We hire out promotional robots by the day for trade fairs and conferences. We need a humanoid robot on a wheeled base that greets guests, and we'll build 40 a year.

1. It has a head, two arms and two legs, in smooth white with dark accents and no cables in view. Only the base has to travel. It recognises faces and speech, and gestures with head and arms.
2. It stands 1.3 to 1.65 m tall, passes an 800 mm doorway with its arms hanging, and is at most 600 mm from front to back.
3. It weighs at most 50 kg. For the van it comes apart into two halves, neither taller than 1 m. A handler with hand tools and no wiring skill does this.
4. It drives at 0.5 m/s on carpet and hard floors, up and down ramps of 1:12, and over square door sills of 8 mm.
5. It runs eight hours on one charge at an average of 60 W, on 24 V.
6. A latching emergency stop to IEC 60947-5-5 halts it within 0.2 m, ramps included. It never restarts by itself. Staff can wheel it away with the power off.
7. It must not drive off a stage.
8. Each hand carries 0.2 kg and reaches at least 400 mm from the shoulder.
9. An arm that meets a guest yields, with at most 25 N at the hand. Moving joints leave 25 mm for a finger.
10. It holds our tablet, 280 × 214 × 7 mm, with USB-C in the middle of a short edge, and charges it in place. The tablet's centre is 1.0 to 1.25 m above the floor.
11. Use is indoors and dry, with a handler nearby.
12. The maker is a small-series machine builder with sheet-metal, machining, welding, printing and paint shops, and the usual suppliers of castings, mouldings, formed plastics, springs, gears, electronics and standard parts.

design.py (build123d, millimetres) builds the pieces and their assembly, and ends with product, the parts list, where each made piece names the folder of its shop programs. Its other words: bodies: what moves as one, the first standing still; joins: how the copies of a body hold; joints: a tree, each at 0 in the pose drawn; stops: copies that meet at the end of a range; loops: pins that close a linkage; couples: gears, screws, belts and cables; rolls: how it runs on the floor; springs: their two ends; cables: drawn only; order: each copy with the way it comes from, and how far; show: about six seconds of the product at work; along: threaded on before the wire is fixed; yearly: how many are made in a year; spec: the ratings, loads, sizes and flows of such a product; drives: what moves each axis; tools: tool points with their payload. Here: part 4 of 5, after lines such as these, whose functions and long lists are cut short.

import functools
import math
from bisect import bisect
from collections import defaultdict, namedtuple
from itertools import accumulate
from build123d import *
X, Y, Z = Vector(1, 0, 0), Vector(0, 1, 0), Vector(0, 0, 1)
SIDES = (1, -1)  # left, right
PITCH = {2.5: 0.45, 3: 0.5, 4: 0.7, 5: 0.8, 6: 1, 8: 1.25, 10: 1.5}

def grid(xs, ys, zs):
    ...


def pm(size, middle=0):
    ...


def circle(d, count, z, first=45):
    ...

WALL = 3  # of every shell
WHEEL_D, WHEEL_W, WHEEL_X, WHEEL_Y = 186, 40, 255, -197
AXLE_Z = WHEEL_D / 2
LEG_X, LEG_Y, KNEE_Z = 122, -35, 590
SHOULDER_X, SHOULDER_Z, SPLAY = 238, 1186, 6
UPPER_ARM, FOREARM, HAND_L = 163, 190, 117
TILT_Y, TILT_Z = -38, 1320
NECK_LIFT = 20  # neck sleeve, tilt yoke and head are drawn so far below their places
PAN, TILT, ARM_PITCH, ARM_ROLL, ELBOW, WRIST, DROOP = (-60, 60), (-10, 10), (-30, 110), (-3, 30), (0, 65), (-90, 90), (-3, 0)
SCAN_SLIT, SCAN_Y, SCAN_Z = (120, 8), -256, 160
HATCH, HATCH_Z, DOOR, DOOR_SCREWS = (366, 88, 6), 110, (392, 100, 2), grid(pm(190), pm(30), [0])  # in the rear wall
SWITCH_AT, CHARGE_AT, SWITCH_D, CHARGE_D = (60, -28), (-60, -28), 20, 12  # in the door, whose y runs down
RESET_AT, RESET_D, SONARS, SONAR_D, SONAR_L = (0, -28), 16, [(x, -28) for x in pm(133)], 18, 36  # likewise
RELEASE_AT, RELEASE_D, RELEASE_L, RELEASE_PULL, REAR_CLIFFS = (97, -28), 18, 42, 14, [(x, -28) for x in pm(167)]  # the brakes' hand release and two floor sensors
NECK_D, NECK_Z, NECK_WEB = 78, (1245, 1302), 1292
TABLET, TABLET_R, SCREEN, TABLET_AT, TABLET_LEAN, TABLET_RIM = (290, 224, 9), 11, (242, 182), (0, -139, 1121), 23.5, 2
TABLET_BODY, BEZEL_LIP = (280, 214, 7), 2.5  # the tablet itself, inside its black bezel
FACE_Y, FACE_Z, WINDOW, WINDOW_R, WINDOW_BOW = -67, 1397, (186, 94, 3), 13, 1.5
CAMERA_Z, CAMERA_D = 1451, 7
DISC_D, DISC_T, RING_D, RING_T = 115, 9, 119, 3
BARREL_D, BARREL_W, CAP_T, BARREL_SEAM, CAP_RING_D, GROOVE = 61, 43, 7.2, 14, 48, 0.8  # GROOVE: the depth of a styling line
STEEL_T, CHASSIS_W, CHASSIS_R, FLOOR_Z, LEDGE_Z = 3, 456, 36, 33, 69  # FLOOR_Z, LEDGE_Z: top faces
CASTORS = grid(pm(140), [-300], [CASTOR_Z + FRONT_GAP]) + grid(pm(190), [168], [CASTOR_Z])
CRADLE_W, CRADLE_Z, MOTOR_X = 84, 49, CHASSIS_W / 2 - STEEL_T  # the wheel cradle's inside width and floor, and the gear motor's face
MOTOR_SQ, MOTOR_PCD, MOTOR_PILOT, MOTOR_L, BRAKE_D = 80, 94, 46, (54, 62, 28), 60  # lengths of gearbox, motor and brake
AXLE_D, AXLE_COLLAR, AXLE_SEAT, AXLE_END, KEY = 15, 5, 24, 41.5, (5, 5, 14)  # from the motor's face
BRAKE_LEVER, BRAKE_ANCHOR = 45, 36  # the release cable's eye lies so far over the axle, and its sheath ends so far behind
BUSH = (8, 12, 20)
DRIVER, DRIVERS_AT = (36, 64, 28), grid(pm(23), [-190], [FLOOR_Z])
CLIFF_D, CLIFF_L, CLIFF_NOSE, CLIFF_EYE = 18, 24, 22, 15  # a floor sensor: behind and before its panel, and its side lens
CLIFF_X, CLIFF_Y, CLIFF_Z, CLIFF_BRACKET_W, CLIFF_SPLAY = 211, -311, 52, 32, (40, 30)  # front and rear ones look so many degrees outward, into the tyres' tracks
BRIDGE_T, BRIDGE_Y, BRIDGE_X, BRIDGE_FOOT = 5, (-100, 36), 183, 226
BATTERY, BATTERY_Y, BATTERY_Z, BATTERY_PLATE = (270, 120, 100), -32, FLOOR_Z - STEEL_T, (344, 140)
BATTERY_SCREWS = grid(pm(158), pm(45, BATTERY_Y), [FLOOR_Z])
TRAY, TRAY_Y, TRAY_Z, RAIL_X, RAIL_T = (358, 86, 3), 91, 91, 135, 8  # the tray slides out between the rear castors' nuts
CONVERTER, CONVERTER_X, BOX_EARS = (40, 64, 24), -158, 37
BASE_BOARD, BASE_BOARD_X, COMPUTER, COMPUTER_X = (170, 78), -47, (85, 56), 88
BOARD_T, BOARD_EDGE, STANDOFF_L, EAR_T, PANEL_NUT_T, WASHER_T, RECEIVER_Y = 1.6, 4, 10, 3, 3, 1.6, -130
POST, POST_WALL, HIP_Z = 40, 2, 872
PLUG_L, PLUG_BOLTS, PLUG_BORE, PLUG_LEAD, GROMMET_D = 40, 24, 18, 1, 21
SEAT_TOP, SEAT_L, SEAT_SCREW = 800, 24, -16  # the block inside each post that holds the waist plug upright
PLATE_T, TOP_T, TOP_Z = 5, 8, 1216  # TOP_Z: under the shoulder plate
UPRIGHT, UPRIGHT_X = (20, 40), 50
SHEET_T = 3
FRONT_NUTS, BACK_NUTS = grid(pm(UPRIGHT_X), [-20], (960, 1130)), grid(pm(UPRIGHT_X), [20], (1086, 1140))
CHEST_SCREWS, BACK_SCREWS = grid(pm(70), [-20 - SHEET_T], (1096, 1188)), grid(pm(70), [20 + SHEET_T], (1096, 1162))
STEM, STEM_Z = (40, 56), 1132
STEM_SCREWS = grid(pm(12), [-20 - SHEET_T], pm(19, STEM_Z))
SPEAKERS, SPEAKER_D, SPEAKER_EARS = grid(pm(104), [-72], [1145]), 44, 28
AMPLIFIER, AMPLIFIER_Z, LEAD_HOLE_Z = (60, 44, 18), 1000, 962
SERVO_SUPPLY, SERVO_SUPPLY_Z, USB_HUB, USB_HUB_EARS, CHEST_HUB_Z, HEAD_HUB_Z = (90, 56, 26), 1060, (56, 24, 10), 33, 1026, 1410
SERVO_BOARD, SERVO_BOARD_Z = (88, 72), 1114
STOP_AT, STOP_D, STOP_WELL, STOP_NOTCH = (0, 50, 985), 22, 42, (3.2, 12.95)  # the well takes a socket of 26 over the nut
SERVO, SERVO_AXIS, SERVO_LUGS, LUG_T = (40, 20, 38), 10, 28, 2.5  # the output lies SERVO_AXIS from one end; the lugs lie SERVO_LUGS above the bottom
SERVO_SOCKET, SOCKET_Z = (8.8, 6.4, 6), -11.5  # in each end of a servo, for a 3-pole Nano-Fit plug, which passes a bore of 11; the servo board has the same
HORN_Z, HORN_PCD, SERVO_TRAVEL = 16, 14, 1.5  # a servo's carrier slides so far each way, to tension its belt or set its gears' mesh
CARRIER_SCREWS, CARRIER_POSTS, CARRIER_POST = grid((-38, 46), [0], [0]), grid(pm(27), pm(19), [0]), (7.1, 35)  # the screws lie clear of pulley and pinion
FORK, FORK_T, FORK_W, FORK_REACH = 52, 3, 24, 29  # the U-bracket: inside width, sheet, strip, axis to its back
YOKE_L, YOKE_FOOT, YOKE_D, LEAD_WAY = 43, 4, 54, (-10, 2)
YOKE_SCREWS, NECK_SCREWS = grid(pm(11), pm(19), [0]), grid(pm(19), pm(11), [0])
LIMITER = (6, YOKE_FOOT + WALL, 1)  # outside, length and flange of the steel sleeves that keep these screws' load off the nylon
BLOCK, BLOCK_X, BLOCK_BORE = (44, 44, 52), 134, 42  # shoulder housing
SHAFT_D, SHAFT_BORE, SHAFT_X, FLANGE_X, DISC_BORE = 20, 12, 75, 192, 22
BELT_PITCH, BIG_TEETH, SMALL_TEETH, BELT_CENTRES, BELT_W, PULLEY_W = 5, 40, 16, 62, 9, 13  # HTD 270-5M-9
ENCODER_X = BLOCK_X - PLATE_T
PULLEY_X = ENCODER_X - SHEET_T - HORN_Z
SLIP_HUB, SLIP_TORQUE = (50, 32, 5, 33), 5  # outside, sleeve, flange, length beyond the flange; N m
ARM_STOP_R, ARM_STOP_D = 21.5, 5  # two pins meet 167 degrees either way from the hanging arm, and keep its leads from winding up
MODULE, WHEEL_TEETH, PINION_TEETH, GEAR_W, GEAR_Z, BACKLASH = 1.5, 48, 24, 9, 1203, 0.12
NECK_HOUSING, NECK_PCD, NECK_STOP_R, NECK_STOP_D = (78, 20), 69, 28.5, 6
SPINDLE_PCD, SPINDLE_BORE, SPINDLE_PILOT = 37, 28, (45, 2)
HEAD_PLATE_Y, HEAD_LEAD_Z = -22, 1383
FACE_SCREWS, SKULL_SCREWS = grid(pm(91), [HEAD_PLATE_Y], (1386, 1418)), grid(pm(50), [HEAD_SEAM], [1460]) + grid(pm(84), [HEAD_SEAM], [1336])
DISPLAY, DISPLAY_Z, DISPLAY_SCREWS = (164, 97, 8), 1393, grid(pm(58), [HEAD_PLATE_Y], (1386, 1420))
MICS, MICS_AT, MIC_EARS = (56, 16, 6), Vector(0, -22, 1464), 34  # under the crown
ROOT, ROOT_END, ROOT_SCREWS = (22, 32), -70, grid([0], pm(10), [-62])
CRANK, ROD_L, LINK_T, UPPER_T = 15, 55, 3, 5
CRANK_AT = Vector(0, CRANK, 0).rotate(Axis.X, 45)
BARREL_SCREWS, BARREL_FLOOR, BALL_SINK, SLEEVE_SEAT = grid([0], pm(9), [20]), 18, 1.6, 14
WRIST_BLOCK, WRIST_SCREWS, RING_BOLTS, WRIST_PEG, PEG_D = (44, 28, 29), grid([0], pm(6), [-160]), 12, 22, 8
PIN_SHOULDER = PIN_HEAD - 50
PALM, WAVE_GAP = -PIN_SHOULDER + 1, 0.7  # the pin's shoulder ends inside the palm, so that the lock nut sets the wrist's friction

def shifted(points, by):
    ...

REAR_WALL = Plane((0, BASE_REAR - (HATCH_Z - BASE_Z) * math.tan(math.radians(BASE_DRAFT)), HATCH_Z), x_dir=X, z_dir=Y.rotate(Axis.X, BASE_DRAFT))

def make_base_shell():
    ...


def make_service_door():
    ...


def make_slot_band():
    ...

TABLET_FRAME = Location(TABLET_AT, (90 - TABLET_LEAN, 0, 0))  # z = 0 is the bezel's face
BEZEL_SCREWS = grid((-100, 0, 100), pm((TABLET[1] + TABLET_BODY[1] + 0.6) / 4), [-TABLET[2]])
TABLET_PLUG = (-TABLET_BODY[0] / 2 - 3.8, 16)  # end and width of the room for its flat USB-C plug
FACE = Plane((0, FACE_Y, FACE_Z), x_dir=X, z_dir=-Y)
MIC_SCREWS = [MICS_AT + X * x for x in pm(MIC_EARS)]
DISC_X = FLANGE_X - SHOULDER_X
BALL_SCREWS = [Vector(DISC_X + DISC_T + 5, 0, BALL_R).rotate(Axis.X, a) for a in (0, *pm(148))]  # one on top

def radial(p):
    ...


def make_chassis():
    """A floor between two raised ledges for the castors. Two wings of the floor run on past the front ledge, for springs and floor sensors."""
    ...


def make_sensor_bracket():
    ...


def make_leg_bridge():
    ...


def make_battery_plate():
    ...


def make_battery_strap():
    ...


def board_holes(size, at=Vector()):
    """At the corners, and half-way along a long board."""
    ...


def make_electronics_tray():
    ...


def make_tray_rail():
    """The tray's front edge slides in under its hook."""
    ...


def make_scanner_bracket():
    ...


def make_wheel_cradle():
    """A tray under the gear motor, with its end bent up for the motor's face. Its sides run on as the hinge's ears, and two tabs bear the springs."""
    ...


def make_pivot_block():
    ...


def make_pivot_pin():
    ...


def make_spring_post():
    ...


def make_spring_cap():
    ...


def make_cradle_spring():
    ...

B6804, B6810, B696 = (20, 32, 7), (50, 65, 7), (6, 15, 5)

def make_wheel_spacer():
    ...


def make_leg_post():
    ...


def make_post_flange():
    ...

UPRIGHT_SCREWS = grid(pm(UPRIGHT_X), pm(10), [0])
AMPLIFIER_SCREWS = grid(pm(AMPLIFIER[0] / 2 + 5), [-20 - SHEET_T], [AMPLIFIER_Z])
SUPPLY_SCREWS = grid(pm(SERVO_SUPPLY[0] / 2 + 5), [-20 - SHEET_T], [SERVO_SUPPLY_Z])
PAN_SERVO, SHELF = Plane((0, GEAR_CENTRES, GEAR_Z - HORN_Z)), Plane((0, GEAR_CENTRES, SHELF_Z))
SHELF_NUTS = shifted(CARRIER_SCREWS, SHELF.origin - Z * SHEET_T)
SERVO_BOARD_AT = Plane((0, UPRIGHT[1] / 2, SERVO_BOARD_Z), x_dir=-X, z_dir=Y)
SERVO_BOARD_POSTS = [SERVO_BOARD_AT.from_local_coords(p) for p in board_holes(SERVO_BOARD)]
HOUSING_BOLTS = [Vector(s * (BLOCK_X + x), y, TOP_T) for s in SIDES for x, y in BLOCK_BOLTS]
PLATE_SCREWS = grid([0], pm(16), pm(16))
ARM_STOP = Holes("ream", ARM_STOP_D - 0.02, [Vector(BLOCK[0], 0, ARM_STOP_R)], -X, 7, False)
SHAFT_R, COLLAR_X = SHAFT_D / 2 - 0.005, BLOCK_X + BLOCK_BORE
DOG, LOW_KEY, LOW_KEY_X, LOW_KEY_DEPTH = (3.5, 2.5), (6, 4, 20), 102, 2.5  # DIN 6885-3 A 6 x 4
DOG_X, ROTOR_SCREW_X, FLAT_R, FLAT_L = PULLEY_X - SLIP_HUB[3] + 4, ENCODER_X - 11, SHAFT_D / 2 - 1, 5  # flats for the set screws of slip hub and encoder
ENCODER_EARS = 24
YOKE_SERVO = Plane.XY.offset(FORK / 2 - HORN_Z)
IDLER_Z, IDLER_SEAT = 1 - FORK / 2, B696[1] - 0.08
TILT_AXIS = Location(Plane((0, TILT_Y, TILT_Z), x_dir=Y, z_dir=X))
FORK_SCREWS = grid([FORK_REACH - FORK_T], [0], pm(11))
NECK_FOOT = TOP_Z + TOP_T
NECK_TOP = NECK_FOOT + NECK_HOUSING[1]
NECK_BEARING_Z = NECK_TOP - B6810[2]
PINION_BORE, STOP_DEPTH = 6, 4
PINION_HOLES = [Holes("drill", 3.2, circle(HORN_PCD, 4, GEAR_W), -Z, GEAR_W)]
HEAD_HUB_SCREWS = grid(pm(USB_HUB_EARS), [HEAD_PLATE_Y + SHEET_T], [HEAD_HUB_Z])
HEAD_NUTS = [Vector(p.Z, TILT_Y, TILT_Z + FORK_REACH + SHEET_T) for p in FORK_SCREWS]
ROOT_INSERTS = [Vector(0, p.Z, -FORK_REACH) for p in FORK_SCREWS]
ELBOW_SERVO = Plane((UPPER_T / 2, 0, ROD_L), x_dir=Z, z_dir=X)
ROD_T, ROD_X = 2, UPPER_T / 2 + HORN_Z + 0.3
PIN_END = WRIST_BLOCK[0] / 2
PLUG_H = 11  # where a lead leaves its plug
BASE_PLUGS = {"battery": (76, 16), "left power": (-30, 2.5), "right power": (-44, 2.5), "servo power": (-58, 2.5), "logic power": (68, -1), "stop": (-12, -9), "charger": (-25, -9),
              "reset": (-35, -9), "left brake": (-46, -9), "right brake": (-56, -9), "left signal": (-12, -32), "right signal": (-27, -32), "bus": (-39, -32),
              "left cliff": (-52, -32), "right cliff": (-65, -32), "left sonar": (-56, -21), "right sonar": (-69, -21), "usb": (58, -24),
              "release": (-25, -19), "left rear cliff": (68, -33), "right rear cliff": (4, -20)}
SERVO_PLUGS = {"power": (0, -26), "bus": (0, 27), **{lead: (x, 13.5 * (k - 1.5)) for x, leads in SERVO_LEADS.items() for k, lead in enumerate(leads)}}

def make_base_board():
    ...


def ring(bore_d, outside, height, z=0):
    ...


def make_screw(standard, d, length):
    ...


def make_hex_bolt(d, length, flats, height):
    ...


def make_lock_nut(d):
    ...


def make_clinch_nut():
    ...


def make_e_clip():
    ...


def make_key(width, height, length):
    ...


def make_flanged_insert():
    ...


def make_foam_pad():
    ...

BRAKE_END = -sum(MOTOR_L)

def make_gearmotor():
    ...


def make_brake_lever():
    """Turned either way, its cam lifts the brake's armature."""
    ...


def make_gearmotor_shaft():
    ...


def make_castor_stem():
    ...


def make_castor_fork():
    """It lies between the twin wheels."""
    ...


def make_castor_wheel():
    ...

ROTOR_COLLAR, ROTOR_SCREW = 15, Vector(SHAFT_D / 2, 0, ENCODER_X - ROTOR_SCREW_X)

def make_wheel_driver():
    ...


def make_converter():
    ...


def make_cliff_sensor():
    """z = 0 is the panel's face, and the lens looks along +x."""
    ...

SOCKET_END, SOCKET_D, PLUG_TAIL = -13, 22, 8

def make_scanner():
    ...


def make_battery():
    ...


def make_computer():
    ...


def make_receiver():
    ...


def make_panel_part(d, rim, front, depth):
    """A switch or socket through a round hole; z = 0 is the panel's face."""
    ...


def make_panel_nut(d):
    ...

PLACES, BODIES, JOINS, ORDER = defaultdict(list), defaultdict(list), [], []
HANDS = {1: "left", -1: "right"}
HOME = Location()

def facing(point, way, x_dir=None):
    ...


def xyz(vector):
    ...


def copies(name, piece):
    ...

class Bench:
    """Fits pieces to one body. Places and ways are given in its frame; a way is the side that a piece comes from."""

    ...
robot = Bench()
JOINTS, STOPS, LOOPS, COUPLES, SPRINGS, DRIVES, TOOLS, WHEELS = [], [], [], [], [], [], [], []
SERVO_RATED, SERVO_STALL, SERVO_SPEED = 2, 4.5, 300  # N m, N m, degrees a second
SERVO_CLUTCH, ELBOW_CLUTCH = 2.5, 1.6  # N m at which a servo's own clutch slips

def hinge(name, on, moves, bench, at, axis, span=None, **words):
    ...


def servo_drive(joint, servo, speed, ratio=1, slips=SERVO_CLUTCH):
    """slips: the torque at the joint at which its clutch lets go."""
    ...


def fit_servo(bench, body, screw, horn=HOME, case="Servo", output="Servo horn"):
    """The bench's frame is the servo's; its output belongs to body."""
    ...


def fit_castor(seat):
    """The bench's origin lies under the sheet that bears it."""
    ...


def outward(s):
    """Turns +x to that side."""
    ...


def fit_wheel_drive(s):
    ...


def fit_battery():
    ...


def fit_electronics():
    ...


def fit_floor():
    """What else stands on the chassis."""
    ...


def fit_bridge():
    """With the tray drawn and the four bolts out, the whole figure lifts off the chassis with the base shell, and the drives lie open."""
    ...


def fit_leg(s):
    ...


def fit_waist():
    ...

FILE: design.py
def fit_shoulder_drive(bench, s):
    """It is built on the arm's shaft, on the bench."""
    side = HANDS[s]
    shoulder, pulley_body, joint = f"{side} shoulder", f"{side} pitch pulley", f"{side} shoulder pitch"
    inward = lambda x, drop=0, x_dir=Y * s: facing((s * x, 0, SHOULDER_Z - drop), -X * s, x_dir)
    unit = bench.aside()
    block = unit.at(Pos(s * BLOCK_X, 0, SHOULDER_Z) * outward(s))
    housing = block.put("Shoulder housing")
    block.put("Dowel 5x12", facing(ARM_STOP.points[0] - X * ARM_STOP.depth, X), X, 10, press=housing)
    unit.bearing("Shoulder bearing", inward(COLLAR_X), -X * s, housing, shoulder, BLOCK_BORE + 2)
    unit.put("Bearing spacer", inward(COLLAR_X - B6804[2]), -X * s, BLOCK_BORE)
    unit.bearing("Shoulder bearing", inward(BLOCK_X + B6804[2]), -X * s, housing, shoulder)
    unit.put("Servo plate", facing((s * (BLOCK_X - PLATE_T / 2), 0, SHOULDER_Z), -X, -Y), -X * s)
    unit.at(inward(ENCODER_X)).screws("Button screw M4x12", [Vector(p.Y, p.Z) for p in PLATE_SCREWS], -Z)
    bench.fit(f"{side} shoulder housing", unit, -X * s, 110)

    face = bench.at(inward(ENCODER_X))
    face.unit({"Encoder": "frame", "Encoder rotor": shoulder}, HOME, Z, 65)
    face.screws("Button screw M3x8", grid(pm(ENCODER_EARS), [0], [EAR_T]), -Z)
    face.at(body=shoulder).screws("Set screw M3x4", [ROTOR_SCREW + X * (FLAT_R + 4 - SHAFT_D / 2)], -X, 8)
    hub = bench.at(inward(PULLEY_X), shoulder)
    hub.put("Low key", facing((SHAFT_D / 2 - LOW_KEY_DEPTH, 0, PULLEY_X - LOW_KEY_X), X, Z), X, 10)
    big = hub.unit({"Big pulley": shoulder, "Slip hub": shoulder}, HOME, Z, 45)[0]
    hub.many("Dog screw", [Vector(FLAT_R + DOG[1], 0, PULLEY_X - DOG_X)], X, 12)

    seat = bench.at(inward(ENCODER_X - SHEET_T, BELT_CENTRES, -Y))
    unit = seat.aside()
    unit.many("Standoff M4", shifted(CARRIER_POSTS, -Z * SHEET_T), Z, 8, press=unit.put("Servo carrier"))
    servo = fit_servo(unit, pulley_body, "Button screw M3x6")
    seat.fit(f"{side} pitch servo", unit, Z, 35)
    seat.screws("Button screw M4x8", CARRIER_SCREWS, -Z)  # they are tightened last, with the carrier drawn out against the belt
    belt = bench.copy("Belt", inward(PULLEY_X, 0, -Z))
    bench.steps.append({"put": [belt], "in_place": "wound"})  # it is hung slack round the big pulley alone, and the small one then slides into its loop
    small = seat.at(Pos(0, 0, HORN_Z), pulley_body)
    pinned, outer = small.aside(), CARRIER_POST[1] - SHEET_T
    pulley = pinned.put("Small pulley")
    pinned.put("Dowel 6x20", Pos(0, 0, outer + PLATE_T - HORN_Z - 20), Z, 15, glue=pulley)  # with retaining compound
    small.fit(f"{side} small pulley", pinned, Z, 25)
    small.screws("Button screw M3x16", circle(HORN_PCD, 4, PULLEY_W), -Z)
    unit = seat.at(Pos(0, 0, outer)).aside()
    unit.bearing("Idler bearing", HOME, Z, unit.put("Bearing plate"), pulley_body)
    seat.fit(f"{side} pulley bearing", unit, Z, 10)
    seat.screws("Button screw M4x12", shifted(CARRIER_POSTS, Z * (outer + PLATE_T)), -Z)
    hinge(joint, "frame", shoulder, robot, Vector(s * SHOULDER_X, 0, SHOULDER_Z), -X, ARM_PITCH)
    hinge(pulley_body, "frame", pulley_body, small, Vector(), Z * s)
    COUPLES.append({"follows": pulley_body, "drive": joint, "between": [pulley, big], "belt": belt})
    servo_drive(joint, servo, 60, BIG_TEETH / SMALL_TEETH, SLIP_TORQUE)


def fit_shoulders():
    bench = robot.aside()
    top = bench.at(Pos(0, 0, TOP_Z))
    plate = top.put("Shoulder plate")
    top.put("Dowel 6x12", Pos(0, -NECK_STOP_R, GEAR_Z + GEAR_W - STOP_DEPTH + 1 - TOP_Z), -Z, 10, press=plate)
    housing = bench.put("Neck housing")
    top.screws("Button screw M4x16", circle(NECK_PCD, 4, 0), Z)
    ring = bench.bearing("Neck bearing", Pos(0, 0, NECK_BEARING_Z), Z, housing, "neck")  # both rings are pressed with retaining compound
    neck = bench.at(body="neck")
    neck.put("Neck spindle", HOME, Z, 45, press=ring)
    neck.put("Pan wheel", Pos(0, 0, GEAR_Z), -Z, 20)
    neck.screws("Button screw M4x16", circle(SPINDLE_PCD, 4, GEAR_Z), Z)
    for s in SIDES:
        arm = bench.aside()
        fit_arm(arm, s)
        fit_shoulder_drive(arm, s)
        bench.fit(f"{HANDS[s]} arm", arm, -Z, 30)
        top.screws("Cap screw M5x16", [p for p in HOUSING_BOLTS if p.X * s > 0], -Z)
    robot.fit("shoulders", bench, Z, 130)
    robot.screws("Cap screw M5x20", shifted(UPRIGHT_SCREWS, Z * NECK_FOOT), -Z)
    hinge("neck pan", "frame", "neck", robot, Z * NECK_TOP, Z, PAN)


def fit_chest_front():
    bench = robot.aside()
    bench.many("Insert M4", CHEST_SCREWS, Y, 8, press=bench.put("Chest front"))
    for p in SPEAKERS:
        speaker = bench.at(facing(p, Y, X))
        speaker.put("Speaker")
        speaker.screws("Tapping screw 2.9x9.5", grid([0], pm(SPEAKER_EARS), [2.5]), -Z)
    robot.fit("chest front", bench, -Y, 110)
    robot.screws("Button screw M4x8", shifted(CHEST_SCREWS, Y * SHEET_T), -Y)

    bench = robot.aside()
    bench.many("Insert M4", STEM_SCREWS, Y, 8, press=bench.put("Tablet cradle"))
    glass = bench.at(TABLET_FRAME)
    glass.unit({"Tablet": "frame", "Tablet screen": "frame"}, Pos(0, 0, TABLET_BODY[2] - TABLET[2]))
    glass.put("Tablet bezel")
    glass.screws("Tapping screw 2.2x9.5", shifted(BEZEL_SCREWS, -Z * WALL), Z)
    robot.fit("tablet", bench, -Y, 90)
    robot.screws("Button screw M4x8", shifted(STEM_SCREWS, Y * SHEET_T), -Y)


def fit_chest_back():
    bench = robot.aside()
    plate = bench.put("Back plate")
    bench.many("Clinch nut", shifted(BACK_SCREWS, -Y * SHEET_T), -Y, 8, press=plate)
    bench.many("Clinch nut", SHELF_NUTS, -Z, 8, press=plate)
    bench.many("Standoff M3", SERVO_BOARD_POSTS, Y, 12, press=plate)
    board = bench.at(Location(SERVO_BOARD_AT) * Pos(0, 0, STANDOFF_L))
    board.put("Servo board")
    board.screws("Button screw M3x8", board_holes(SERVO_BOARD, Z * BOARD_T), -Z)
    half_tooth, seat = Rot(0, 0, 180 / PINION_TEETH), bench.at(Location(PAN_SERVO))
    unit = seat.aside()
    unit.put("Servo carrier")
    servo = fit_servo(unit, "pan pinion", "Button screw M3x6", half_tooth)
    pinion = unit.at(Pos(0, 0, HORN_Z) * half_tooth, "pan pinion")
    pinion.put("Pan pinion")
    pinion.screws("Button screw M3x12", PINION_HOLES[0].points, -Z)
    seat.fit("pan servo", unit, Z, 35)
    seat.screws("Button screw M4x8", CARRIER_SCREWS, -Z)
    robot.fit("back plate", bench, Y, 70)
    robot.screws("Button screw M4x8", shifted(BACK_NUTS, Y * SHEET_T), -Y)
    robot.put("Chest back", HOME, Y, 100)
    robot.screws("Button screw M4x10", shifted(BACK_SCREWS, Y * 4), -Y, 65)
    hinge("pan pinion", "frame", "pan pinion", pinion, Vector(), Z)
    COUPLES.append({"follows": "pan pinion", "drive": "neck pan", "ratio": -WHEEL_TEETH / PINION_TEETH, "between": ["Pan pinion-1", "Pan wheel-1"]})
    servo_drive("neck pan", servo, 60, WHEEL_TEETH / PINION_TEETH, 0.95 * SERVO_CLUTCH * WHEEL_TEETH / PINION_TEETH)


# ---------------------------------------------------------------- arms and head


def fit_yoke(bench, name, axis, body, feet, way):
    """The yoke with its idler bearing, whose inner ring turns with body, and with steel sleeves at its feet."""
    yoke = bench.put(name)
    bench.at(axis).bearing("Idler bearing", Pos(0, 0, IDLER_Z), -Z, yoke, body)
    bench.many("Compression limiter", feet, way, 10, press=yoke)


def close_fork(bench):
    """The bench's frame is the U-bracket's."""
    outside = FORK / 2 + FORK_T
    bench.screws("Button screw M3x6", circle(HORN_PCD, 4, outside), -Z)
    bench.put("Idler pin", facing(-Z * outside, -Z), -Z, 12)
    bench.screws("Button screw M3x6", circle(HORN_PCD, 4, -outside - FORK_T), Z)


def fit_elbow(elbow, side):
    """The elbow with its links and drive; both arms take it the same way round."""
    upper, lever, rod_body, fore = (f"{side} {name}" for name in ("upper arm", "elbow lever", "push rod", "forearm"))
    elbow.put("Upper link")
    servo = fit_servo(elbow.at(Location(ELBOW_SERVO)), lever, "Button screw M3x8", Rot(0, 0, -45), "Elbow servo", "Servo lever")
    bench = elbow.aside()
    barrel = bench.put("Elbow barrel")
    for k in SIDES:
        bench.put("Bush", facing(X * k * (BARREL_W / 2 - BUSH[2]), X * k), X * k, BUSH[2] + 2, press=barrel)
    elbow.fit(f"{side} barrel", bench, -Z, 30)
    elbow.screws("Tapping screw 2.9x16", shifted(BARREL_SCREWS, -X * 6.5), X, 32)
    elbow.at(body=rod_body).put("Push rod", Pos(CRANK_AT + X * (ROD_X + ROD_T / 2)), X, 15)
    elbow.at(body=lever).many("Shoulder screw", [CRANK_AT + Vector(UPPER_T / 2 + HORN_Z, 0, ROD_L)], X, 10)
    arm = elbow.at(body=fore)
    arm.put("Elbow pin", facing(Vector(), X), X, 45)
    link_at = lambda k: Pos(k * (PIN_END + LINK_T / 2), 0, 0)
    bench = arm.aside()
    links = {1: bench.put("Forearm link", link_at(1))}
    bench.put("Crank pin", facing(CRANK_AT + X * (PIN_END + LINK_T), X), X, 8, press=links[1])
    arm.fit(f"{side} crank link", bench, X, 15)
    links[-1] = arm.put("Forearm link", link_at(-1), -X, 15)
    bench = arm.aside()
    bench.put("Wrist pin", Pos(0, 0, -FOREARM), Z, 70, glue=bench.put("Wrist block"))
    arm.fit(f"{side} wrist block", bench, -Z, 30)
    for k in SIDES:
        arm.screws("Button screw M4x8", [X * k * (PIN_END + LINK_T)], -X * k)
        arm.screws("Tapping screw 2.9x13", shifted(WRIST_SCREWS, X * k * (PIN_END + LINK_T)), -X * k)
        arm.put("Elbow cap", facing(X * k * PIN_END, X * k, -Z), X * k, 15, glue=links[k])  # on tape, so that it peels off for the pin's screw
    arm.put("Forearm", HOME, -Z, 180)
    hinge(f"{side} elbow", upper, fore, elbow, Vector(), -X, ELBOW)
    hinge(lever, upper, lever, elbow, Z * ROD_L, -X)
    hinge(rod_body, fore, rod_body, elbow, CRANK_AT, -X)
    LOOPS.append({"between": [rod_body, lever], "at": elbow.point(CRANK_AT + Vector(ROD_X + ROD_T / 2, 0, ROD_L)), "axis": elbow.way(X)})
    servo_drive(f"{side} elbow", servo, 90, slips=ELBOW_CLUTCH)


def fit_hand(wrist, side):
    ring = wrist.put("Wrist ring", HOME, -Z, 30)
    wrist.screws("Tapping screw 2.9x16", grid(pm(RING_BOLTS), [0], [3]), Z)
    hand = wrist.at(body=f"{side} hand").put("Hand", HOME, -Z, 30)
    for name, depth in (("Washer M6", PALM), ("Wave washer", PALM + WASHER_T), ("Lock nut M6", PALM + WASHER_T + WAVE_GAP)):
        wrist.many(name, [-Z * depth], -Z, 110)
    hinge(f"{side} wrist", wrist.body, f"{side} hand", wrist, Vector(), Z, WRIST, holds_by=[ring, hand])
    STOPS.extend({"joint": f"{side} wrist", "at": at, "between": [ring, hand]} for at in WRIST)
    TOOLS.append({"on": hand, "at": wrist.point(0, 0, -75), "payload_kg": 0.2})


def shoulder_frame(s):
    """x points outward."""
    return Pos(s * SHOULDER_X, 0, SHOULDER_Z) * outward(s)


def elbow_frame(s):
    return Pos(s * SHOULDER_X, 0, SHOULDER_Z) * Rot(0, -s * SPLAY, 0) * Pos(0, 0, -UPPER_ARM)


def fit_arm(table, s):
    side = HANDS[s]
    shoulder, upper = f"{side} shoulder", f"{side} upper arm"
    ball = table.at(shoulder_frame(s), shoulder)
    arm = ball.at(Rot(0, -SPLAY, 0), upper)
    shaft = ball.at(facing(-X * SHOULDER_X, X, Y))
    shaft.put("Dowel 5x12", Pos(0, -ARM_STOP_R, FLANGE_X - 13), -Z, 10, press=shaft.put("Shoulder shaft"))
    bench = ball.aside()
    bench.put("Shoulder ring", facing(X * (DISC_X - RING_T), X), -X, 10, glue=bench.put("Shoulder disc"))
    ball.fit(f"{side} shoulder disc", bench, X, 20)
    yoke = ball.at(facing(Vector(), -Y, -X)).aside()
    fit_yoke(yoke, "Servo yoke", HOME, upper, [Vector(YOKE_L - YOKE_FOOT, p.Y, p.X) for p in YOKE_SCREWS], -X)
    servo = fit_servo(yoke.at(Location(YOKE_SERVO)), upper, "Tapping screw 2.9x9.5", Rot(0, 0, 90 + SPLAY))
    ball.fit(f"{side} roll servo", yoke, X, 30)
    ball.screws("Button screw M4x16", [Vector(YOKE_FOOT + LIMITER[2] - YOKE_L, p.X, p.Y) for p in YOKE_SCREWS], -X)
    bench = arm.aside()
    bench.many("Insert M4", ROOT_INSERTS, Z, 8, press=bench.put("Arm root"))
    fork_at = facing(Vector(), -Y, -Z)
    bench.put("U-bracket", fork_at)
    bench.at(fork_at).screws("Button screw M4x8", FORK_SCREWS, X)
    arm.fit(f"{side} arm root", bench, -Z, 50)
    close_fork(arm.at(fork_at))
    ball.put("Shoulder ball", HOME, X, 95)
    for p in BALL_SCREWS:
        ball.screws("Tapping screw 2.2x6.5", [p - radial(p) * BALL_SINK], -radial(p))
    arm.put("Sleeve", HOME, -Z, 40)
    elbow = Bench(upper, elbow_frame(s), [])
    fit_elbow(elbow, side)
    fit_hand(Bench(f"{side} forearm", arm.frame * Pos(0, 0, -UPPER_ARM - FOREARM), elbow.steps), side)
    arm.fit(f"{side} lower arm", elbow, -Z, 85)
    arm.screws("Tapping screw 2.9x25", shifted(ROOT_SCREWS, -X * SLEEVE_SEAT), X, 45)
    hinge(f"{side} shoulder roll", shoulder, upper, ball, Vector(), -Y, ARM_ROLL)
    servo_drive(f"{side} shoulder roll", servo, 60)


def fit_head():
    neck = robot.at(Pos(0, 0, NECK_LIFT), "neck")
    neck.put("Neck sleeve")
    yoke, feet = neck.aside(), shifted(NECK_SCREWS, Z * (NECK_WEB + YOKE_FOOT))
    fit_yoke(yoke, "Tilt yoke", TILT_AXIS, "head", feet, Z)
    neck.fit("tilt yoke", yoke, Z, 30)
    neck.screws("Button screw M4x16", shifted(feet, Z * LIMITER[2]), -Z)
    servo = fit_servo(neck.at(TILT_AXIS * Location(YOKE_SERVO)), "head", "Tapping screw 2.9x9.5")

    head = neck.at(body="head")
    bench, fork_at = head.aside(), facing(TILT_AXIS.position, X, Z)
    bracket = bench.put("Head bracket")
    bench.many("Clinch nut", HEAD_NUTS, Z, 8, press=bracket)
    bench.many("Cable bush", [Vector(0, HEAD_PLATE_Y + SHEET_T, HEAD_LEAD_Z)], Y, 10, press=bracket)
    bench.put("U-bracket", fork_at, -Z)
    bench.at(fork_at).screws("Button screw M4x8", FORK_SCREWS, X)
    bench.put("Face display", facing((0, HEAD_PLATE_Y, DISPLAY_Z), -Y, X), -Y)
    bench.screws("Button screw M3x8", shifted(DISPLAY_SCREWS, Y * SHEET_T), -Y)
    bench.put("USB hub", facing((0, HEAD_HUB_SCREWS[0].Y, HEAD_HUB_Z), Y, X), Y)
    bench.screws("Button screw M3x6", shifted(HEAD_HUB_SCREWS, Y * EAR_T), -Y)
    head.fit("head frame", bench, Z, 50)
    close_fork(head.at(fork_at))

    bench = head.aside()
    front = bench.put("Head front")
    bench.many("Insert M3", FACE_SCREWS + SKULL_SCREWS, Y, 8, press=front)
    bench.put("Camera", facing((0, FACE_Y + 9, CAMERA_Z), -Y, X), Y, 20, glue=front)
    bench.put("Microphone board", facing(MICS_AT, -Z, X), -Z, 10)
    bench.screws("Tapping screw 2.9x9.5", shifted(MIC_SCREWS, -Z * EAR_T), Z)
    bench.put("Face window", Location(FACE) * Pos(0, 0, -1), -Y, 15, glue=front)
    head.fit("face", bench, -Y, 70)
    head.screws("Button screw M3x8", shifted(FACE_SCREWS, Y * SHEET_T), -Y)
    head.put("Head back", HOME, Y, 70)
    head.screws("Button screw M3x10", shifted(SKULL_SCREWS, Y * 4), -Y, 90)
    hinge("neck tilt", "neck", "head", neck, TILT_AXIS.position, X, TILT)
    servo_drive("neck tilt", servo, 45)


robot.many("Clinch nut", BATTERY_SCREWS, Z, 8, press=robot.put("Chassis"))
for side in SIDES:
    fit_wheel_drive(side)
for place in CASTORS:
    fit_castor(robot.at(Pos(place)))
fit_floor()
fit_battery()
fit_bridge()
fit_electronics()
for side in SIDES:
    fit_leg(side)
fit_waist()
fit_shoulders()
fit_chest_front()
fit_chest_back()
fit_head()


# ---------------------------------------------------------------- cables

CABLES = []


def cable(d, *runs, bend=3.1):
    """runs: a Bench, then corners in its frame, and so on. Each corner is bent to a radius of so many diameters."""
    route, bench = [], robot
    for run in runs:
        if isinstance(run, Bench):
            bench = run
        else:
            route.append((bench.body, Vector(bench.point(run))))
    ways = [(b - a).normalized() for (_, a), (_, b) in zip(route, route[1:])]
    points = [(*route[0], ways[0])]
    for (body, p), before, after in zip(route[1:], ways, ways[1:]):
        back = bend * d * math.tan(math.radians(before.get_angle(after)) / 2)
        points += [(body, p - before * back, before), (body, p + after * back, after)] if back > 0.01 else [(body, p, after)]
    points.append((*route[-1], ways[-1]))
    CABLES.append({"d": d, "finish": "black rubber", "through": [[body, xyz(p), xyz(way)] for body, p, way in points]})


def base_plug(name, z):
    """From a plug of the base board straight up to z."""
    x, y = BASE_PLUGS[name]
    return [(BASE_BOARD_X + x, TRAY_Y + y, height) for height in (TRAY_Z - TRAY[2] + STANDOFF_L + BOARD_T + PLUG_H, z)]


def servo_plug(name, out):
    return [SERVO_BOARD_AT.from_local_coords((*SERVO_PLUGS[name], STANDOFF_L + BOARD_T + PLUG_H + z)) for z in (0, out)]


def top_of(x, y, top, z):
    return [(x, y, top), (x, y, z)]


def in_post(s, lane, *heights):
    """Up a leg post; lane: one of its four corners, or its middle."""
    return [(s * LEG_X + 3.5 * lane[0], LEG_Y + 3.5 * lane[1], z) for z in heights]


def up_leg(s, lane, x):
    """Forward under the bridge at x, back in a loop with the slack that the waist plug needs to be wired above its post, and up to that plug."""
    z, turn = 144 - 4 * lane[1], -120 - 4 * s * lane[0]
    corner, plug = in_post(s, lane, z, SEAT_TOP - PLUG_TAIL)
    return [(x, BRIDGE_Y[1] + 6, z), (x, turn, z), (corner[0], turn, z), corner, plug]


def past_battery(s, x, z):
    """Forward between the battery and the bridge's leg."""
    return [(s * x, BRIDGE_Y[1] + 4, z), (s * x, BRIDGE_Y[0] - 16, z)]


def behind_door(at, depth):
    return REAR_WALL.from_local_coords((*at, DOOR[2] - depth))


def usb_port(y, z, out):
    """From outside into a socket of the computer."""
    return [(COMPUTER_X + COMPUTER[0] / 2 + x, TRAY_Y + y, TRAY_Z - TRAY[2] + STANDOFF_L + z) for x in (out, 0)]


DRIVER_TOP, CONVERTER_TOP, SOCKET_TOP = FLOOR_Z + DRIVER[2], TRAY_Z + CONVERTER[2], HIP_Z - PLUG_L + PLUG_TAIL
BATTERY_REAR = BATTERY_Y + BATTERY[1] / 2
HUB_Y = USB_HUB[2] / 2 - UPRIGHT[1] / 2
POWER, TWELVE, STOP, BUS, USB = (-1, -1), (-1, 1), (1, -1), (1, 1), (0, 0)  # lanes in the posts


def wire_base():
    switch, socket, reset, knob = behind_door(SWITCH_AT, 25), behind_door(CHARGE_AT, 20), behind_door(RESET_AT, 25), behind_door(RELEASE_AT, RELEASE_L)
    cable(6, (66, BATTERY_REAR, 124), (66, 50, 124), (66, 90, switch.Z), switch + X * 6)
    cable(6, *base_plug("battery", 142), (14, 62, 142), (66, 62, 142), switch + Vector(-6, -94, 2), switch + Vector(-6, 0, 2))
    cable(4, (-20, BATTERY_REAR, 124), (-20, 44, 124), (-36, 70, 134), (socket.X + 2, 104, socket.Z), socket + X * 2)
    cable(2.5, *base_plug("charger", socket.Z), socket + Vector(-3, -86, 0), socket - X * 3)
    cable(2.5, *base_plug("reset", 148), (reset.X, 92, 148), reset - Y * 84, reset)
    cable(2.5, *base_plug("release", 163), (knob.X, 84, 163), knob + Vector(0, -84, 5), knob + Z * 5)
    cable(4, *base_plug("logic power", 154), (-60, 100, 154), *top_of(CONVERTER_X + 8, 100, CONVERTER_TOP, 154)[::-1])
    cable(3, *top_of(CONVERTER_X + 8, 76, CONVERTER_TOP, 164), (-90, 76, 164), *top_of(COMPUTER_X - 32, 67, TRAY_Z - TRAY[2] + STANDOFF_L + BOARD_T, 164)[::-1])
    usb = Vector(base_plug("usb", 0)[0]) - Z * (PLUG_H - 4)
    cable(3, usb, usb + X * 20, usb + Vector(36, -10, 16), (160, 56, 122), *usb_port(0, 12, 30))
    cable(3, (0, SCAN_Y + 19, 146), (0, 44, 146), (120, 50, 136), (170, 60, 128), *usb_port(18, 12, 40))
    cable(3, (14, RECEIVER_Y, FLOOR_Z + 14), (14, RECEIVER_Y, 141), (14, 40, 141), (120, 46, 128), (175, 50, 116), *usb_port(18, 4, 46))
    cable(4, *usb_port(0, 4, 22)[::-1], (152.5, 91, 144), (70, 76, 144), *up_leg(1, USB, 70))
    cable(5, *base_plug("servo power", 148), (-52, 72, 148), *up_leg(-1, POWER, -52))
    cable(4, *top_of(CONVERTER_X + 8, 64, CONVERTER_TOP, 140), (-58, 64, 140), *up_leg(-1, TWELVE, -58))
    cable(4, *base_plug("stop", 148), *up_leg(-1, STOP, -64))
    cable(3, *base_plug("bus", 140), *up_leg(-1, BUS, -70))
    for s, side in HANDS.items():
        driver, cradle, brake, lever = DRIVERS_AT[s > 0], Bench(f"{side} cradle"), MOTOR_X + BRAKE_END + MOTOR_L[2] / 2, MOTOR_X + BRAKE_END - 1.5
        cable(5, *base_plug(f"{side} power", 160), (s * 172, 76, 160), *past_battery(s, 172, 124), (driver.X + s * 8, -132, 124), (driver.X + s * 8, driver.Y + 22, 100), (driver.X + s * 8, driver.Y + 22, DRIVER_TOP))
        cable(3, *base_plug(f"{side} signal", 130), (s * 150, 54, 130), *past_battery(s, 150, 116), (driver.X - s * 8, -122, 116), (driver.X - s * 8, driver.Y + 22, 100), (driver.X - s * 8, driver.Y + 22, DRIVER_TOP))
        cable(6, *top_of(driver.X, driver.Y - 7, DRIVER_TOP, AXLE_Z), cradle, (s * (MOTOR_X + BRAKE_END - 5), WHEEL_Y, AXLE_Z))
        cable(3, *base_plug(f"{side} brake", 135), (s * 163, 62, 135), *past_battery(s, 163, 108), (s * brake, -132, 100), cradle, (s * brake, WHEEL_Y + 45, AXLE_Z), (s * brake, WHEEL_Y + BRAKE_D / 2, AXLE_Z))
        cable(3, *base_plug(f"{side} cliff", 125), (s * 156, 52, 125), *past_battery(s, 156, 100), (s * 148, -136, 140), (s * 148, -282, 140), (s * CLIFF_X, -282, 115), (s * CLIFF_X, -272, 85),
              (s * CLIFF_X, -272, CLIFF_Z), (s * CLIFF_X, CLIFF_Y + CLIFF_L, CLIFF_Z))
        sonar, cliff = behind_door(SONARS[s > 0], SONAR_L), behind_door(REAR_CLIFFS[s > 0], CLIFF_L)
        cable(3, *base_plug(f"{side} sonar", 151), (sonar.X, 81, 151), sonar - Y * 86, sonar)
        cable(3, *base_plug(f"{side} rear cliff", 155), (cliff.X, 80, 155), cliff - Y * 88, cliff)
        eye = AXLE_Z + BRAKE_LEVER  # the Bowden cable: its sheath ends at the brake's lug, and its wire at the lever; its bow lets the door come off
        first, bow = ((45, (-40, -30, eye)), (62, (-140, 0, eye)))[s < 0]
        sheath = knob + X * 3 * s, (knob.X + 3 * s, first, eye), bow, (s * lever, -112, eye), cradle, (s * lever, WHEEL_Y + BRAKE_ANCHOR, eye)
        cable(4, *sheath, bend=12)
        cable(1.2, Bench("brake release"), behind_door(RELEASE_AT, RELEASE_L - 6) + X * 3 * s, robot, *sheath, Bench(f"{side} brake lever"), (s * lever, WHEEL_Y + 5, eye), bend=40)

def wire_torso():
    amplifier_y, amplifier_low, amplifier_top = AMPLIFIER_SCREWS[0].Y - 9, *pm(AMPLIFIER[1] / 2, AMPLIFIER_Z)
    supply_x, supply_y, (hub_low, hub_top) = SERVO_SUPPLY[0] / 2, SUPPLY_SCREWS[0].Y - 15, pm(USB_HUB[1] / 2, CHEST_HUB_Z)
    cable(5, *in_post(-1, POWER, SOCKET_TOP, 930), (-84, supply_y, 990), (-84, supply_y, SERVO_SUPPLY_Z - 18), (-supply_x, supply_y, SERVO_SUPPLY_Z - 18))
    cable(6, (supply_x, supply_y, SERVO_SUPPLY_Z - 8), (90, supply_y, SERVO_SUPPLY_Z - 8), (90, 42, SERVO_SUPPLY_Z - 8), (36, 52, 1058), *servo_plug("power", 27)[::-1])
    cable(4, *in_post(-1, TWELVE, SOCKET_TOP, 915), (-22, amplifier_y, 935), (-22, amplifier_y, amplifier_low))
    cable(4, *in_post(-1, STOP, SOCKET_TOP, 900), (-25, -38.5, 900), (0, -4, 925), (0, -4, STOP_AT[2]), Vector(STOP_AT) - Y * 32)
    cable(3, *in_post(-1, BUS, SOCKET_TOP, 915), (-102, 10, 1000), (-84, 40, 1060), (-20, 66, 1100), *servo_plug("bus", 22)[::-1])
    cable(4, *in_post(1, USB, SOCKET_TOP, 905), (24, LEG_Y, 905), (24, HUB_Y, 935), (24, HUB_Y, hub_low))
    for x in pm(5):  # 12 V on to the hub, and sound from it
        cable(3, (x, amplifier_y, amplifier_low), (x, amplifier_y, LEAD_HOLE_Z), (x, HUB_Y + 2, LEAD_HOLE_Z), (x, HUB_Y + 2, hub_low))
    glass, under, port = robot.at(TABLET_FRAME), -TABLET[2] - 0.6, TABLET_BODY[2] / 2 - TABLET[2]
    cable(0.6, (-10, HUB_Y, hub_top), (-10, HUB_Y, 1100), (0, HUB_Y, STEM_Z), (0, -100, STEM_Z), glass, (-10, 0, under - 10), (-10, 0, under), (TABLET_PLUG[0] + 1, 0, under),
          (TABLET_PLUG[0] + 1, 0, port), (7 - TABLET_BODY[0] / 2, 0, port))
    for s in SIDES:
        speaker = SPEAKERS[s > 0] + Y * 15
        cable(3, (s * AMPLIFIER[0] / 2, amplifier_y, amplifier_top - 8), (s * 72, amplifier_y, amplifier_top - 8), (speaker.X, speaker.Y, 1075), speaker - Z * 14)


def wire_arm(s):
    side, servo_z, socket_x = HANDS[s], SHOULDER_Z - BELT_CENTRES, ENCODER_X - SHEET_T - SOCKET_Z
    near, far = SERVO_AXIS - SERVO_SOCKET[2], SERVO[0] - SERVO_AXIS - SERVO_SOCKET[2]  # from a servo's output to the floors of its sockets
    ball, elbow = Bench(f"{side} shoulder", shoulder_frame(s)), Bench(f"{side} upper arm", elbow_frame(s))
    cable(4, *servo_plug(f"{side} pitch", 14), (s * 60, 60, 1112), (s * 110, 60, servo_z), (s * socket_x, 55, servo_z), (s * socket_x, near, servo_z))
    cable(2.5, (s * socket_x, -far, servo_z), (s * socket_x, -44, servo_z), (s * (socket_x + 6), -44, servo_z + 26), (s * (socket_x + 6), 40, servo_z + 26), (s * 124, 40, SHOULDER_Z - 14), (s * 124, 14, SHOULDER_Z - 11.3))
    top, x_elbow, y_roll = ROD_L + far, UPPER_T / 2 + SOCKET_Z, -YOKE_SERVO.origin.Z - SOCKET_Z
    for joint, (y, z), x, end in (("roll", (y_roll, 2.2), 67, [(-far, y_roll, 2.2)]),
                                  ("elbow", (2, -2.2), 63, [(-36, 4.5, -2.2), (-31, 4.5, -25), elbow, (0, 0, UPPER_ARM - 20), (0, 0, top + 38), (x_elbow, 0, top + 16), (x_elbow, 0, top)])):
        cable(4, *servo_plug(f"{side} {joint}", 16), (s * 86, 52, 1146 + z), (s * 86, s * y + 10, 1154 + z), (s * x, s * y, 1156 + z), (s * x, s * y, SHOULDER_Z + z),
              (s * (SHAFT_X + 6), s * y, SHOULDER_Z + z), ball, (DISC_X - 4, y, z), *end)


def wire_head():
    neck, head, (hub_low, hub_top) = Bench("neck", Pos(0, 0, NECK_LIFT)), Bench("head", Pos(0, 0, NECK_LIFT)), pm(USB_HUB[1] / 2, HEAD_HUB_Z)
    hub_y, far, chest_hub = HEAD_HUB_SCREWS[0].Y + USB_HUB[2] / 2, SERVO[0] - SERVO_AXIS - SERVO_SOCKET[2], CHEST_HUB_Z + USB_HUB[1] / 2
    pan, tilt_x = PAN_SERVO.origin + Vector(far, 0, SOCKET_Z), YOKE_SERVO.origin.Z + SOCKET_Z
    cable(4, *servo_plug("pan", 14), (pan.X + 26, pan.Y, pan.Z - 26), pan + X * 26, pan)
    cable(4, *servo_plug("tilt", 15), (-22, 52, 1161), (-14, 16, 1161), (tilt_x, 6, 1172), (tilt_x, 6, 1220), neck, (tilt_x, 6, NECK_WEB), (tilt_x, 6, TILT_Z), (tilt_x, TILT_Y + far, TILT_Z))
    cable(4, (10, HUB_Y, chest_hub), (10, HUB_Y, 1070), (22, 0, 1120), (0, -2, 1175), (-7, 2, 1220), neck, (-7, 2, 1304), (-7, 30, 1330), head, (-7, 34, 1366), (-7, hub_y, 1376), (-7, hub_y, hub_low))
    cable(3, (20, HUB_Y, chest_hub), (20, HUB_Y, 1070), (27, -3, 1120), (0, -8, 1178), (-10, -1, 1220), neck, (-10, -1, 1304), (-14, 30, 1330), head, (-16, 34, 1366), (-18, hub_y, 1376), (-18, hub_y, hub_low))  # 12 V
    cable(3, head, (10, hub_y + USB_HUB[2] / 2, HEAD_HUB_Z - 6), (10, 12, HEAD_HUB_Z - 6), (2, 12, HEAD_LEAD_Z), (2, FACE_Y + 7.5 + DISPLAY[2] + 6, HEAD_LEAD_Z))
    cable(2.5, head, (-15, hub_y, hub_top), (-15, hub_y - 3, MICS_AT.Z - MICS[2]))
    cable(2.5, head, (0, FACE_Y + 13, CAMERA_Z), (0, hub_y, CAMERA_Z), (0, hub_y, hub_top))


wire_base()
wire_torso()
for side in SIDES:
    wire_arm(side)
wire_head()


# ---------------------------------------------------------------- the list of pieces

WHITE, BLACK = "#ece3d6 paint", "#2b2b2d paint"
STEEL, BAR, PLATE, SHEET = "mild steel S235", "steel C45", "aluminium 6061-T6", "aluminium 5052-H32"
MADE = [
    ("PA12", WHITE, ["Left boot", "Right boot", "Left shin", "Right shin", "Left thigh", "Right thigh", "Pelvis", "Belly", "Chest front", "Chest back", "Tablet cradle", "Neck sleeve",
                     "Head front", "Head back", "Shoulder disc", "Shoulder ball", "Sleeve", "Forearm", "Hand"]),
    ("PA12", BLACK, ["Left toe band", "Right toe band", "Left crescent", "Right crescent", "Left ankle cap", "Right ankle cap", "Knee", "Hip filler", "Arm root", "Elbow barrel", "Elbow cap", "Wrist ring",
                     "Shoulder ring"]),
    ("PA12", "#101012 paint", ["Tablet bezel"]),
    ("PA12", "grey plastic", ["Servo yoke", "Tilt yoke", "Wrist block", "Connector seat"]),
    ("ABS", WHITE, ["Base shell"]),
    ("acrylic", "#3c3c3e plastic", ["Face window"]),
    ("acetal (POM)", "black plastic", ["Pan wheel", "Pan pinion"]),
    (STEEL, "black paint", ["Chassis", "Leg bridge", "Battery plate"]),
    (STEEL, "zinc steel", ["Wheel cradle"]),
    (BAR, "blackened steel", ["Pivot pin", "Spring post", "Elbow pin", "Idler pin", "Crank pin"]),
    ("spring steel", "steel", ["Cradle spring"]),
    (SHEET, "#8e8e94 paint", ["Slot band"]),
    (SHEET, WHITE, ["Service door"]),
    (SHEET, "aluminium", ["Battery strap", "Scanner bracket", "Sensor bracket", "Electronics tray", "Front plate", "Back plate", "Servo carrier", "U-bracket", "Head bracket"]),
    (PLATE, "aluminium", ["Pivot block", "Spring cap", "Wheel spacer", "Tray rail", "Leg post", "Post flange", "Post plug", "Hip plate", "Shoulder plate", "Shoulder housing",
                          "Bearing spacer", "Shoulder shaft", "Neck housing", "Neck spindle", "Servo plate", "Bearing plate"]),
    ("phosphor bronze", "bronze", ["Push rod"]),
    (PLATE, "#c8c2ba paint", ["Wheel hub", "Hub cap"]),
    (PLATE, "black anodised aluminium", ["Upper link", "Forearm link"]),
    ("aluminium 6063-T6", "aluminium", ["Upright"]),
    ("FR4", "green plastic", ["Base board", "Servo board"]),
]
STANDARDS = {"Cap screw": "ISO4762", "Button screw": "ISO7380", "Pan screw": "ISO7045", "Countersunk screw": "ISO10642", "Tapping screw": "TAPPING",
             "Hex bolt": "ISO4017", "Set screw": "ISO4026", "Lock nut": "ISO10511", "Washer": "ISO7089", "Dowel": "ISO2338"}


def threads(d, points, way, length, male=False, pitch=None):
    return [{"male": male, "d": d, "pitch": pitch or PITCH[d], "from": xyz(Vector(p)), "to": xyz(Vector(p) + way * length)} for p in points]


def bought(what, grams, finish="black plastic", material="ABS", tapped=None):
    return {"bought": what, "grams": grams, "finish": finish, "material": material, **({"threads": tapped} if tapped else {})}


MIDDLE = [Vector()]
CASTOR = "twin-wheel swivel castor 60 mm with polyurethane treads, 40 kg, M10 stem"
GEARMOTOR = "brushless gear motor 24 V 60 W, 50:1, with Hall sensors and a spring-applied brake 0.1 N m (24 V 5 W to release) with a hand release lever"
RELEASE = "locking pull knob M18 for two Bowden cables, 14 stroke, with a break contact 24 V 3 A"
BUS_SERVO = f"multi-turn bus servo 7.4 V, {SERVO_RATED} N m rated, {SERVO_STALL} N m stall, 300:1, with a socket in each end"
DISC_SERVO, LEVER_SERVO = (f"{BUS_SERVO}, an overload clutch set to {torque} N m and a {horn} horn" for torque, horn in ((SERVO_CLUTCH, "disc"), (ELBOW_CLUTCH, "lever")))
ENCODER, TOUCH_TABLET = "hollow-shaft absolute encoder 7.4 V, serial bus, bore 20", "12-inch touch tablet, charged by USB-C 15 W"
SLIP_PULLEY = f"timing pulley HTD 5M, 40 teeth, on a friction torque limiter set to {SLIP_TORQUE} N m, bore 20 with keyway"
WAIST_POLES = "12 poles (2 x 15 A, 10 x 5 A), keyed, without a lock"
BOUGHT = {
    "Castor stem": bought(CASTOR, 35, "zinc steel", STEEL, threads(10, MIDDLE, Z, 17, True)),
    "Castor fork": bought(CASTOR, 70, "zinc steel", "zinc"),
    "Castor wheel": bought(CASTOR, 70, "grey plastic", "PA6"),
    "Gearmotor": bought(GEARMOTOR, 2050, "dark grey paint", "aluminium A380", threads(5, circle(MOTOR_PCD, 4, 0), -Z, 12)),
    "Gearmotor shaft": bought(GEARMOTOR, 55, "steel", BAR, threads(6, [Z * AXLE_END], -Z, 13)),
    "Brake lever": bought(GEARMOTOR, 20, "zinc steel", STEEL),
    "Release housing": bought(RELEASE, 45, "zinc steel", "zinc", threads(RELEASE_D, MIDDLE, -Z, 12, True, 1)),
    "Release knob": bought(RELEASE, 20, "#d8b020 plastic"),
    "Key": bought("parallel key DIN 6885 A 5 x 5 x 14", 2.5, "steel", BAR),
    "Low key": bought("low parallel key DIN 6885-3 A 6 x 4 x 20", 3.5, "steel", BAR),
    "Compression limiter": bought("knurled flanged compression limiter for M4, 6 x 7, set in hot", 1, "zinc steel", STEEL),
    "Bush": bought("sintered bronze bush 8 x 12 x 20", 8.5, "bronze", "sintered bronze"),
    "Tyre": bought("foamed rubber tyre 186 x 40, bore 108", 480, "black rubber", "rubber"),
    "Battery": bought("LiFePO4 battery 24 V 20 Ah with 40 A protection board, thermistor, and fused plugs for load and charger", 5200, "#24508c plastic"),
    "Foam pad": bought("self-adhesive foam pad 200 x 36 x 5", 4, "black rubber", "foam"),
    "Flanged insert": bought("knurled flanged insert M4 for a wall of 3", 1.5, "brass", "brass C360", threads(4, [Z * 3], -Z, 3 + WALL)),
    "Dog screw": bought("set screw with dog point ISO 4028 M5 x 10", 1, "blackened steel", "alloy steel 42CrMo4", threads(5, MIDDLE, Z, 7.5, True)),
    "Computer": bought("single-board computer 5 V 15 W with heat sink", 80, "green plastic", "FR4"),
    "Wheel driver": bought("brushless motor driver 24 V 8 A with Hall inputs", 110, "black anodised aluminium", PLATE),
    "Converter": bought("two-channel DC converter 24 V: to 12 V 5 A and to 5 V 5 A", 120, "aluminium", PLATE),
    "Servo converter": bought("DC converter 24 V to 7.4 V 30 A, current limited, with cooling fins", 230, "aluminium", PLATE),
    "USB hub": bought("self-powered four-port USB hub, 12 V in and through, 5 V 4 A out, with a USB-C charging port", 25),
    "Waist socket": bought(f"blind-mate flange socket, {WAIST_POLES}", 18),
    "Waist plug": bought(f"blind-mate flange plug with a floating insert, {WAIST_POLES}", 22),
    "Cliff sensor": bought("infrared floor sensor 5 V, 300 mm, M18 with a side lens, switching output", 18, tapped=threads(CLIFF_D, MIDDLE, -Z, 12, True, 1)),
    "Sonar": bought("ultrasonic distance sensor 5 V, 2 m, analogue, M18", 25, tapped=threads(SONAR_D, MIDDLE, -Z, 12, True, 1)),
    "Reset button": bought("push button 24 V 3 A, one make contact, M16", 12, tapped=threads(RESET_D, MIDDLE, -Z, 12, True, 1)),
    "Radio receiver": bought("joystick radio receiver 5 V", 15),
    "Laser scanner": bought("laser scanner 5 V 1 W, 12 m", 50),
    "Main switch": bought("round battery switch 32 V 50 A, M20", 30, tapped=threads(SWITCH_D, MIDDLE, -Z, 12, True, 1)),
    "Charge socket": bought("charge socket 29 V 5 A with a break contact, M12", 12, tapped=threads(CHARGE_D, MIDDLE, -Z, 12, True, 1)),
    "Stop button": bought("emergency stop button 22 mm, latching, two break contacts 24 V 3 A", 45, "red plastic", tapped=threads(STOP_D, MIDDLE, -Z, 12, True, 1)),
    **{f"Panel nut M{d}": bought(f"panel nut M{d} x 1", 2, material="PA6", tapped=threads(d, MIDDLE, Z, PANEL_NUT_T, pitch=1)) for d in (CHARGE_D, RESET_D, SONAR_D, SWITCH_D, STOP_D)},
    "T-nut": bought("T-nut M4 for slot 6, with a sprung ball", 3, "zinc steel", STEEL, threads(4, [-Z * 0.8], -Z, 4.4)),
    "Cable bush": bought("cable bush for a hole of 21", 1, material="PA6"),
    "Amplifier": bought("USB audio amplifier 12 V, 2 x 10 W", 60, "black anodised aluminium", PLATE),
    "Speaker": bought("speaker 44 mm, 4 ohm 10 W", 55),
    "Tablet": bought(TOUCH_TABLET, 560, "#101012 plastic"),
    "Tablet screen": bought(TOUCH_TABLET, 110, "#d6d2b4 plastic", "glass"),
    "Encoder": bought(ENCODER, 14),
    "Encoder rotor": bought(ENCODER, 12, "aluminium", PLATE, threads(3, [ROTOR_SCREW], X, ROTOR_COLLAR - SHAFT_D / 2)),
    "Servo": bought(DISC_SERVO, 72),
    "Servo horn": bought(DISC_SERVO, 4, "aluminium", PLATE, threads(3, circle(HORN_PCD, 4, HORN_Z), -Z, 3)),
    "Elbow servo": bought(LEVER_SERVO, 72),
    "Servo lever": bought(LEVER_SERVO, 3, "aluminium", PLATE, threads(3, [(CRANK, 0, HORN_Z)], -Z, 3)),
    "Shoulder screw": bought("shoulder screw 4 x 2.6, M3", 1, "steel", "stainless steel 304", threads(3, MIDDLE, -Z, 3, True)),
    "Wrist pin": bought("shoulder screw ISO 7379 8 x 50, M6", 27, "blackened steel", "alloy steel 42CrMo4", threads(6, [Z * PIN_SHOULDER], -Z, 11, True)),
    "Small pulley": bought("timing pulley HTD 5M, 16 teeth, one flange, bore 6, for a servo horn", 15, "aluminium", PLATE),
    "Big pulley": bought(SLIP_PULLEY, 75, "aluminium", PLATE),
    "Slip hub": bought(SLIP_PULLEY, 260, "blackened steel", BAR, threads(5, [(18, 0, PULLEY_X - DOG_X)], -X, 6.3)),
    "Belt": bought("timing belt HTD 270-5M-9", 9, "black rubber", "rubber"),
    "Face display": bought("7-inch display 5 V 3 W", 240, tapped=threads(3, [(p.X, p.Z - DISPLAY_Z, 0) for p in DISPLAY_SCREWS], Z, 7)),
    "Microphone board": bought("USB microphone array 5 V, with port seals", 12),
    "Camera": bought("USB camera module 5 V", 4),
    **{f"Neck bearing {ring} ring": bought("sealed ball bearing 6810, 50 x 65 x 7", 26, "steel", "bearing steel 100Cr6") for ring in ("inner", "outer")},
    **{f"{name} bearing {ring} ring": {"bought": f"BEARING {size}"} for name, size in (("Shoulder", 6804), ("Idler", 696)) for ring in ("inner", "outer")},
    **{name: {"bought": what} for name, what in (("Insert M3", "INSERT M3x6"), ("Insert M4", "INSERT M4x6"), ("Standoff M3", "STANDOFF M3x10"), ("Standoff M4", "STANDOFF M4x35"), ("Standoff M2.5", "STANDOFF M2.5x10"),
                                                 ("Clinch nut", "CLINCH M4"), ("E-clip", "DIN6799 6"), ("Wave washer", "DIN137 M6"))},
    **{name: {"bought": name.replace(kind, standard)} for name in PLACES for kind, standard in STANDARDS.items() if name.startswith(kind)},
}


def folder(name):
    return name.lower().replace(" ", "_").replace("-", "_")


if __name__ == "__main__":
    assembly = Compound(children=[
        *copies("Chassis", make_chassis()),  # Chassis
        *copies("Clinch nut", make_clinch_nut()),  # Clinch nut
        *copies("Castor stem", make_castor_stem()),  # Castor stem
        *copies("Castor fork", make_castor_fork()),  # Castor fork
        *copies("Castor wheel", make_castor_wheel()),  # Castor wheel
        *copies("Lock nut M10", make_lock_nut(10)),  # Lock nut M10
        *copies("Pivot block", make_pivot_block()),  # Pivot block
        *copies("Bush", ring(*BUSH)),  # Bush
        *copies("Cap screw M5x12", make_screw("ISO4762", 5, 12)),  # Cap screw M5x12
        *copies("Spring post", make_spring_post()),  # Spring post
        *copies("Wheel cradle", make_wheel_cradle()),  # Wheel cradle
        *copies("Gearmotor", make_gearmotor()),  # Gearmotor
        *copies("Gearmotor shaft", make_gearmotor_shaft()),  # Gearmotor shaft
        *copies("Brake lever", make_brake_lever()),  # Brake lever
        *copies("Wheel spacer", make_wheel_spacer()),  # Wheel spacer
        *copies("Key", make_key(*KEY)),  # Key
        *copies("Cap screw M5x16", make_screw("ISO4762", 5, 16)),  # Cap screw M5x16
        *copies("Pivot pin", make_pivot_pin()),  # Pivot pin
        *copies("E-clip", make_e_clip()),  # E-clip
        *copies("Cradle spring", make_cradle_spring()),  # Cradle spring
        *copies("Spring cap", make_spring_cap()),  # Spring cap
        *copies("Cap screw M5x10", make_screw("ISO4762", 5, 10)),  # Cap screw M5x10
        *copies("Radio receiver", make_receiver()),  # Radio receiver
        *copies("Cliff sensor", make_cliff_sensor()),  # Cliff sensor
        *copies("Sensor bracket", make_sensor_bracket()),  # Sensor bracket
        *copies("Tray rail", make_tray_rail()),  # Tray rail
        *copies("Scanner bracket", make_scanner_bracket()),  # Scanner bracket
        *copies("Laser scanner", make_scanner()),  # Laser scanner
        *copies("Button screw M3x10", make_screw("ISO7380", 3, 10)),  # Button screw M3x10
        *copies("Lock nut M3", make_lock_nut(3)),  # Lock nut M3
        *copies("Button screw M4x8", make_screw("ISO7380", 4, 8)),  # Button screw M4x8
        *copies("Leg bridge", make_leg_bridge()),  # Leg bridge
        *copies("Leg post", make_leg_post()),  # Leg post
        *copies("Post flange", make_post_flange()),  # Post flange
        *copies("Cap screw M8x25", make_screw("ISO4762", 8, 25)),  # Cap screw M8x25
        *copies("Lock nut M8", make_lock_nut(8)),  # Lock nut M8
        *copies("Hex bolt M6x10", make_hex_bolt(6, 10, 10, 4)),  # Hex bolt M6x10
        *copies("Lock nut M6", make_lock_nut(6)),  # Lock nut M6
        *copies("Base shell", make_base_shell()),  # Base shell
        *copies("Slot band", make_slot_band()),  # Slot band
        *copies("Flanged insert", make_flanged_insert()),  # Flanged insert
        *copies("Button screw M4x10", make_screw("ISO7380", 4, 10)),  # Button screw M4x10
        *copies("Battery plate", make_battery_plate()),  # Battery plate
        *copies("Battery", make_battery()),  # Battery
        *copies("Battery strap", make_battery_strap()),  # Battery strap
        *copies("Foam pad", make_foam_pad()),  # Foam pad
        *copies("Electronics tray", make_electronics_tray()),  # Electronics tray
        *copies("Standoff M4", ring(4, *CARRIER_POST)),  # Standoff M4
        *copies("Standoff M3", ring(3, 4.2, STANDOFF_L)),  # Standoff M3
        *copies("Standoff M2.5", ring(2.5, 4.2, STANDOFF_L)),  # Standoff M2.5
        *copies("Base board", make_base_board()),  # Base board
        *copies("Button screw M3x8", make_screw("ISO7380", 3, 8)),  # Button screw M3x8
        *copies("Computer", make_computer()),  # Computer
        *copies("Pan screw M2.5x8", make_screw("ISO7045", 2.5, 8)),  # Pan screw M2.5x8
        *copies("Wheel driver", make_wheel_driver()),  # Wheel driver
        *copies("Converter", make_converter()),  # Converter
        *copies("Button screw M3x6", make_screw("ISO7380", 3, 6)),  # Button screw M3x6
        *copies("Service door", make_service_door()),  # Service door
        *copies("Main switch", make_panel_part(SWITCH_D, 24, 4, 25)),  # Main switch
        *copies("Panel nut M20", make_panel_nut(20)),  # Panel nut M20
        *copies("Charge socket", make_panel_part(CHARGE_D, 16, 3, 20)),  # Charge socket
        *copies("Panel nut M12", make_panel_nut(12)),  # Panel nut M12
        *copies("Reset button", make_panel_part(RESET_D, 19, 3, 25)),  # Reset button
        *copies("Panel nut M16", make_panel_nut(16)),  # Panel nut M16
        *copies("Sonar", make_panel_part(SONAR_D, 22, 3, SONAR_L)),  # Sonar
        *copies("Panel nut M18", make_panel_nut(18)),  # Panel nut M18
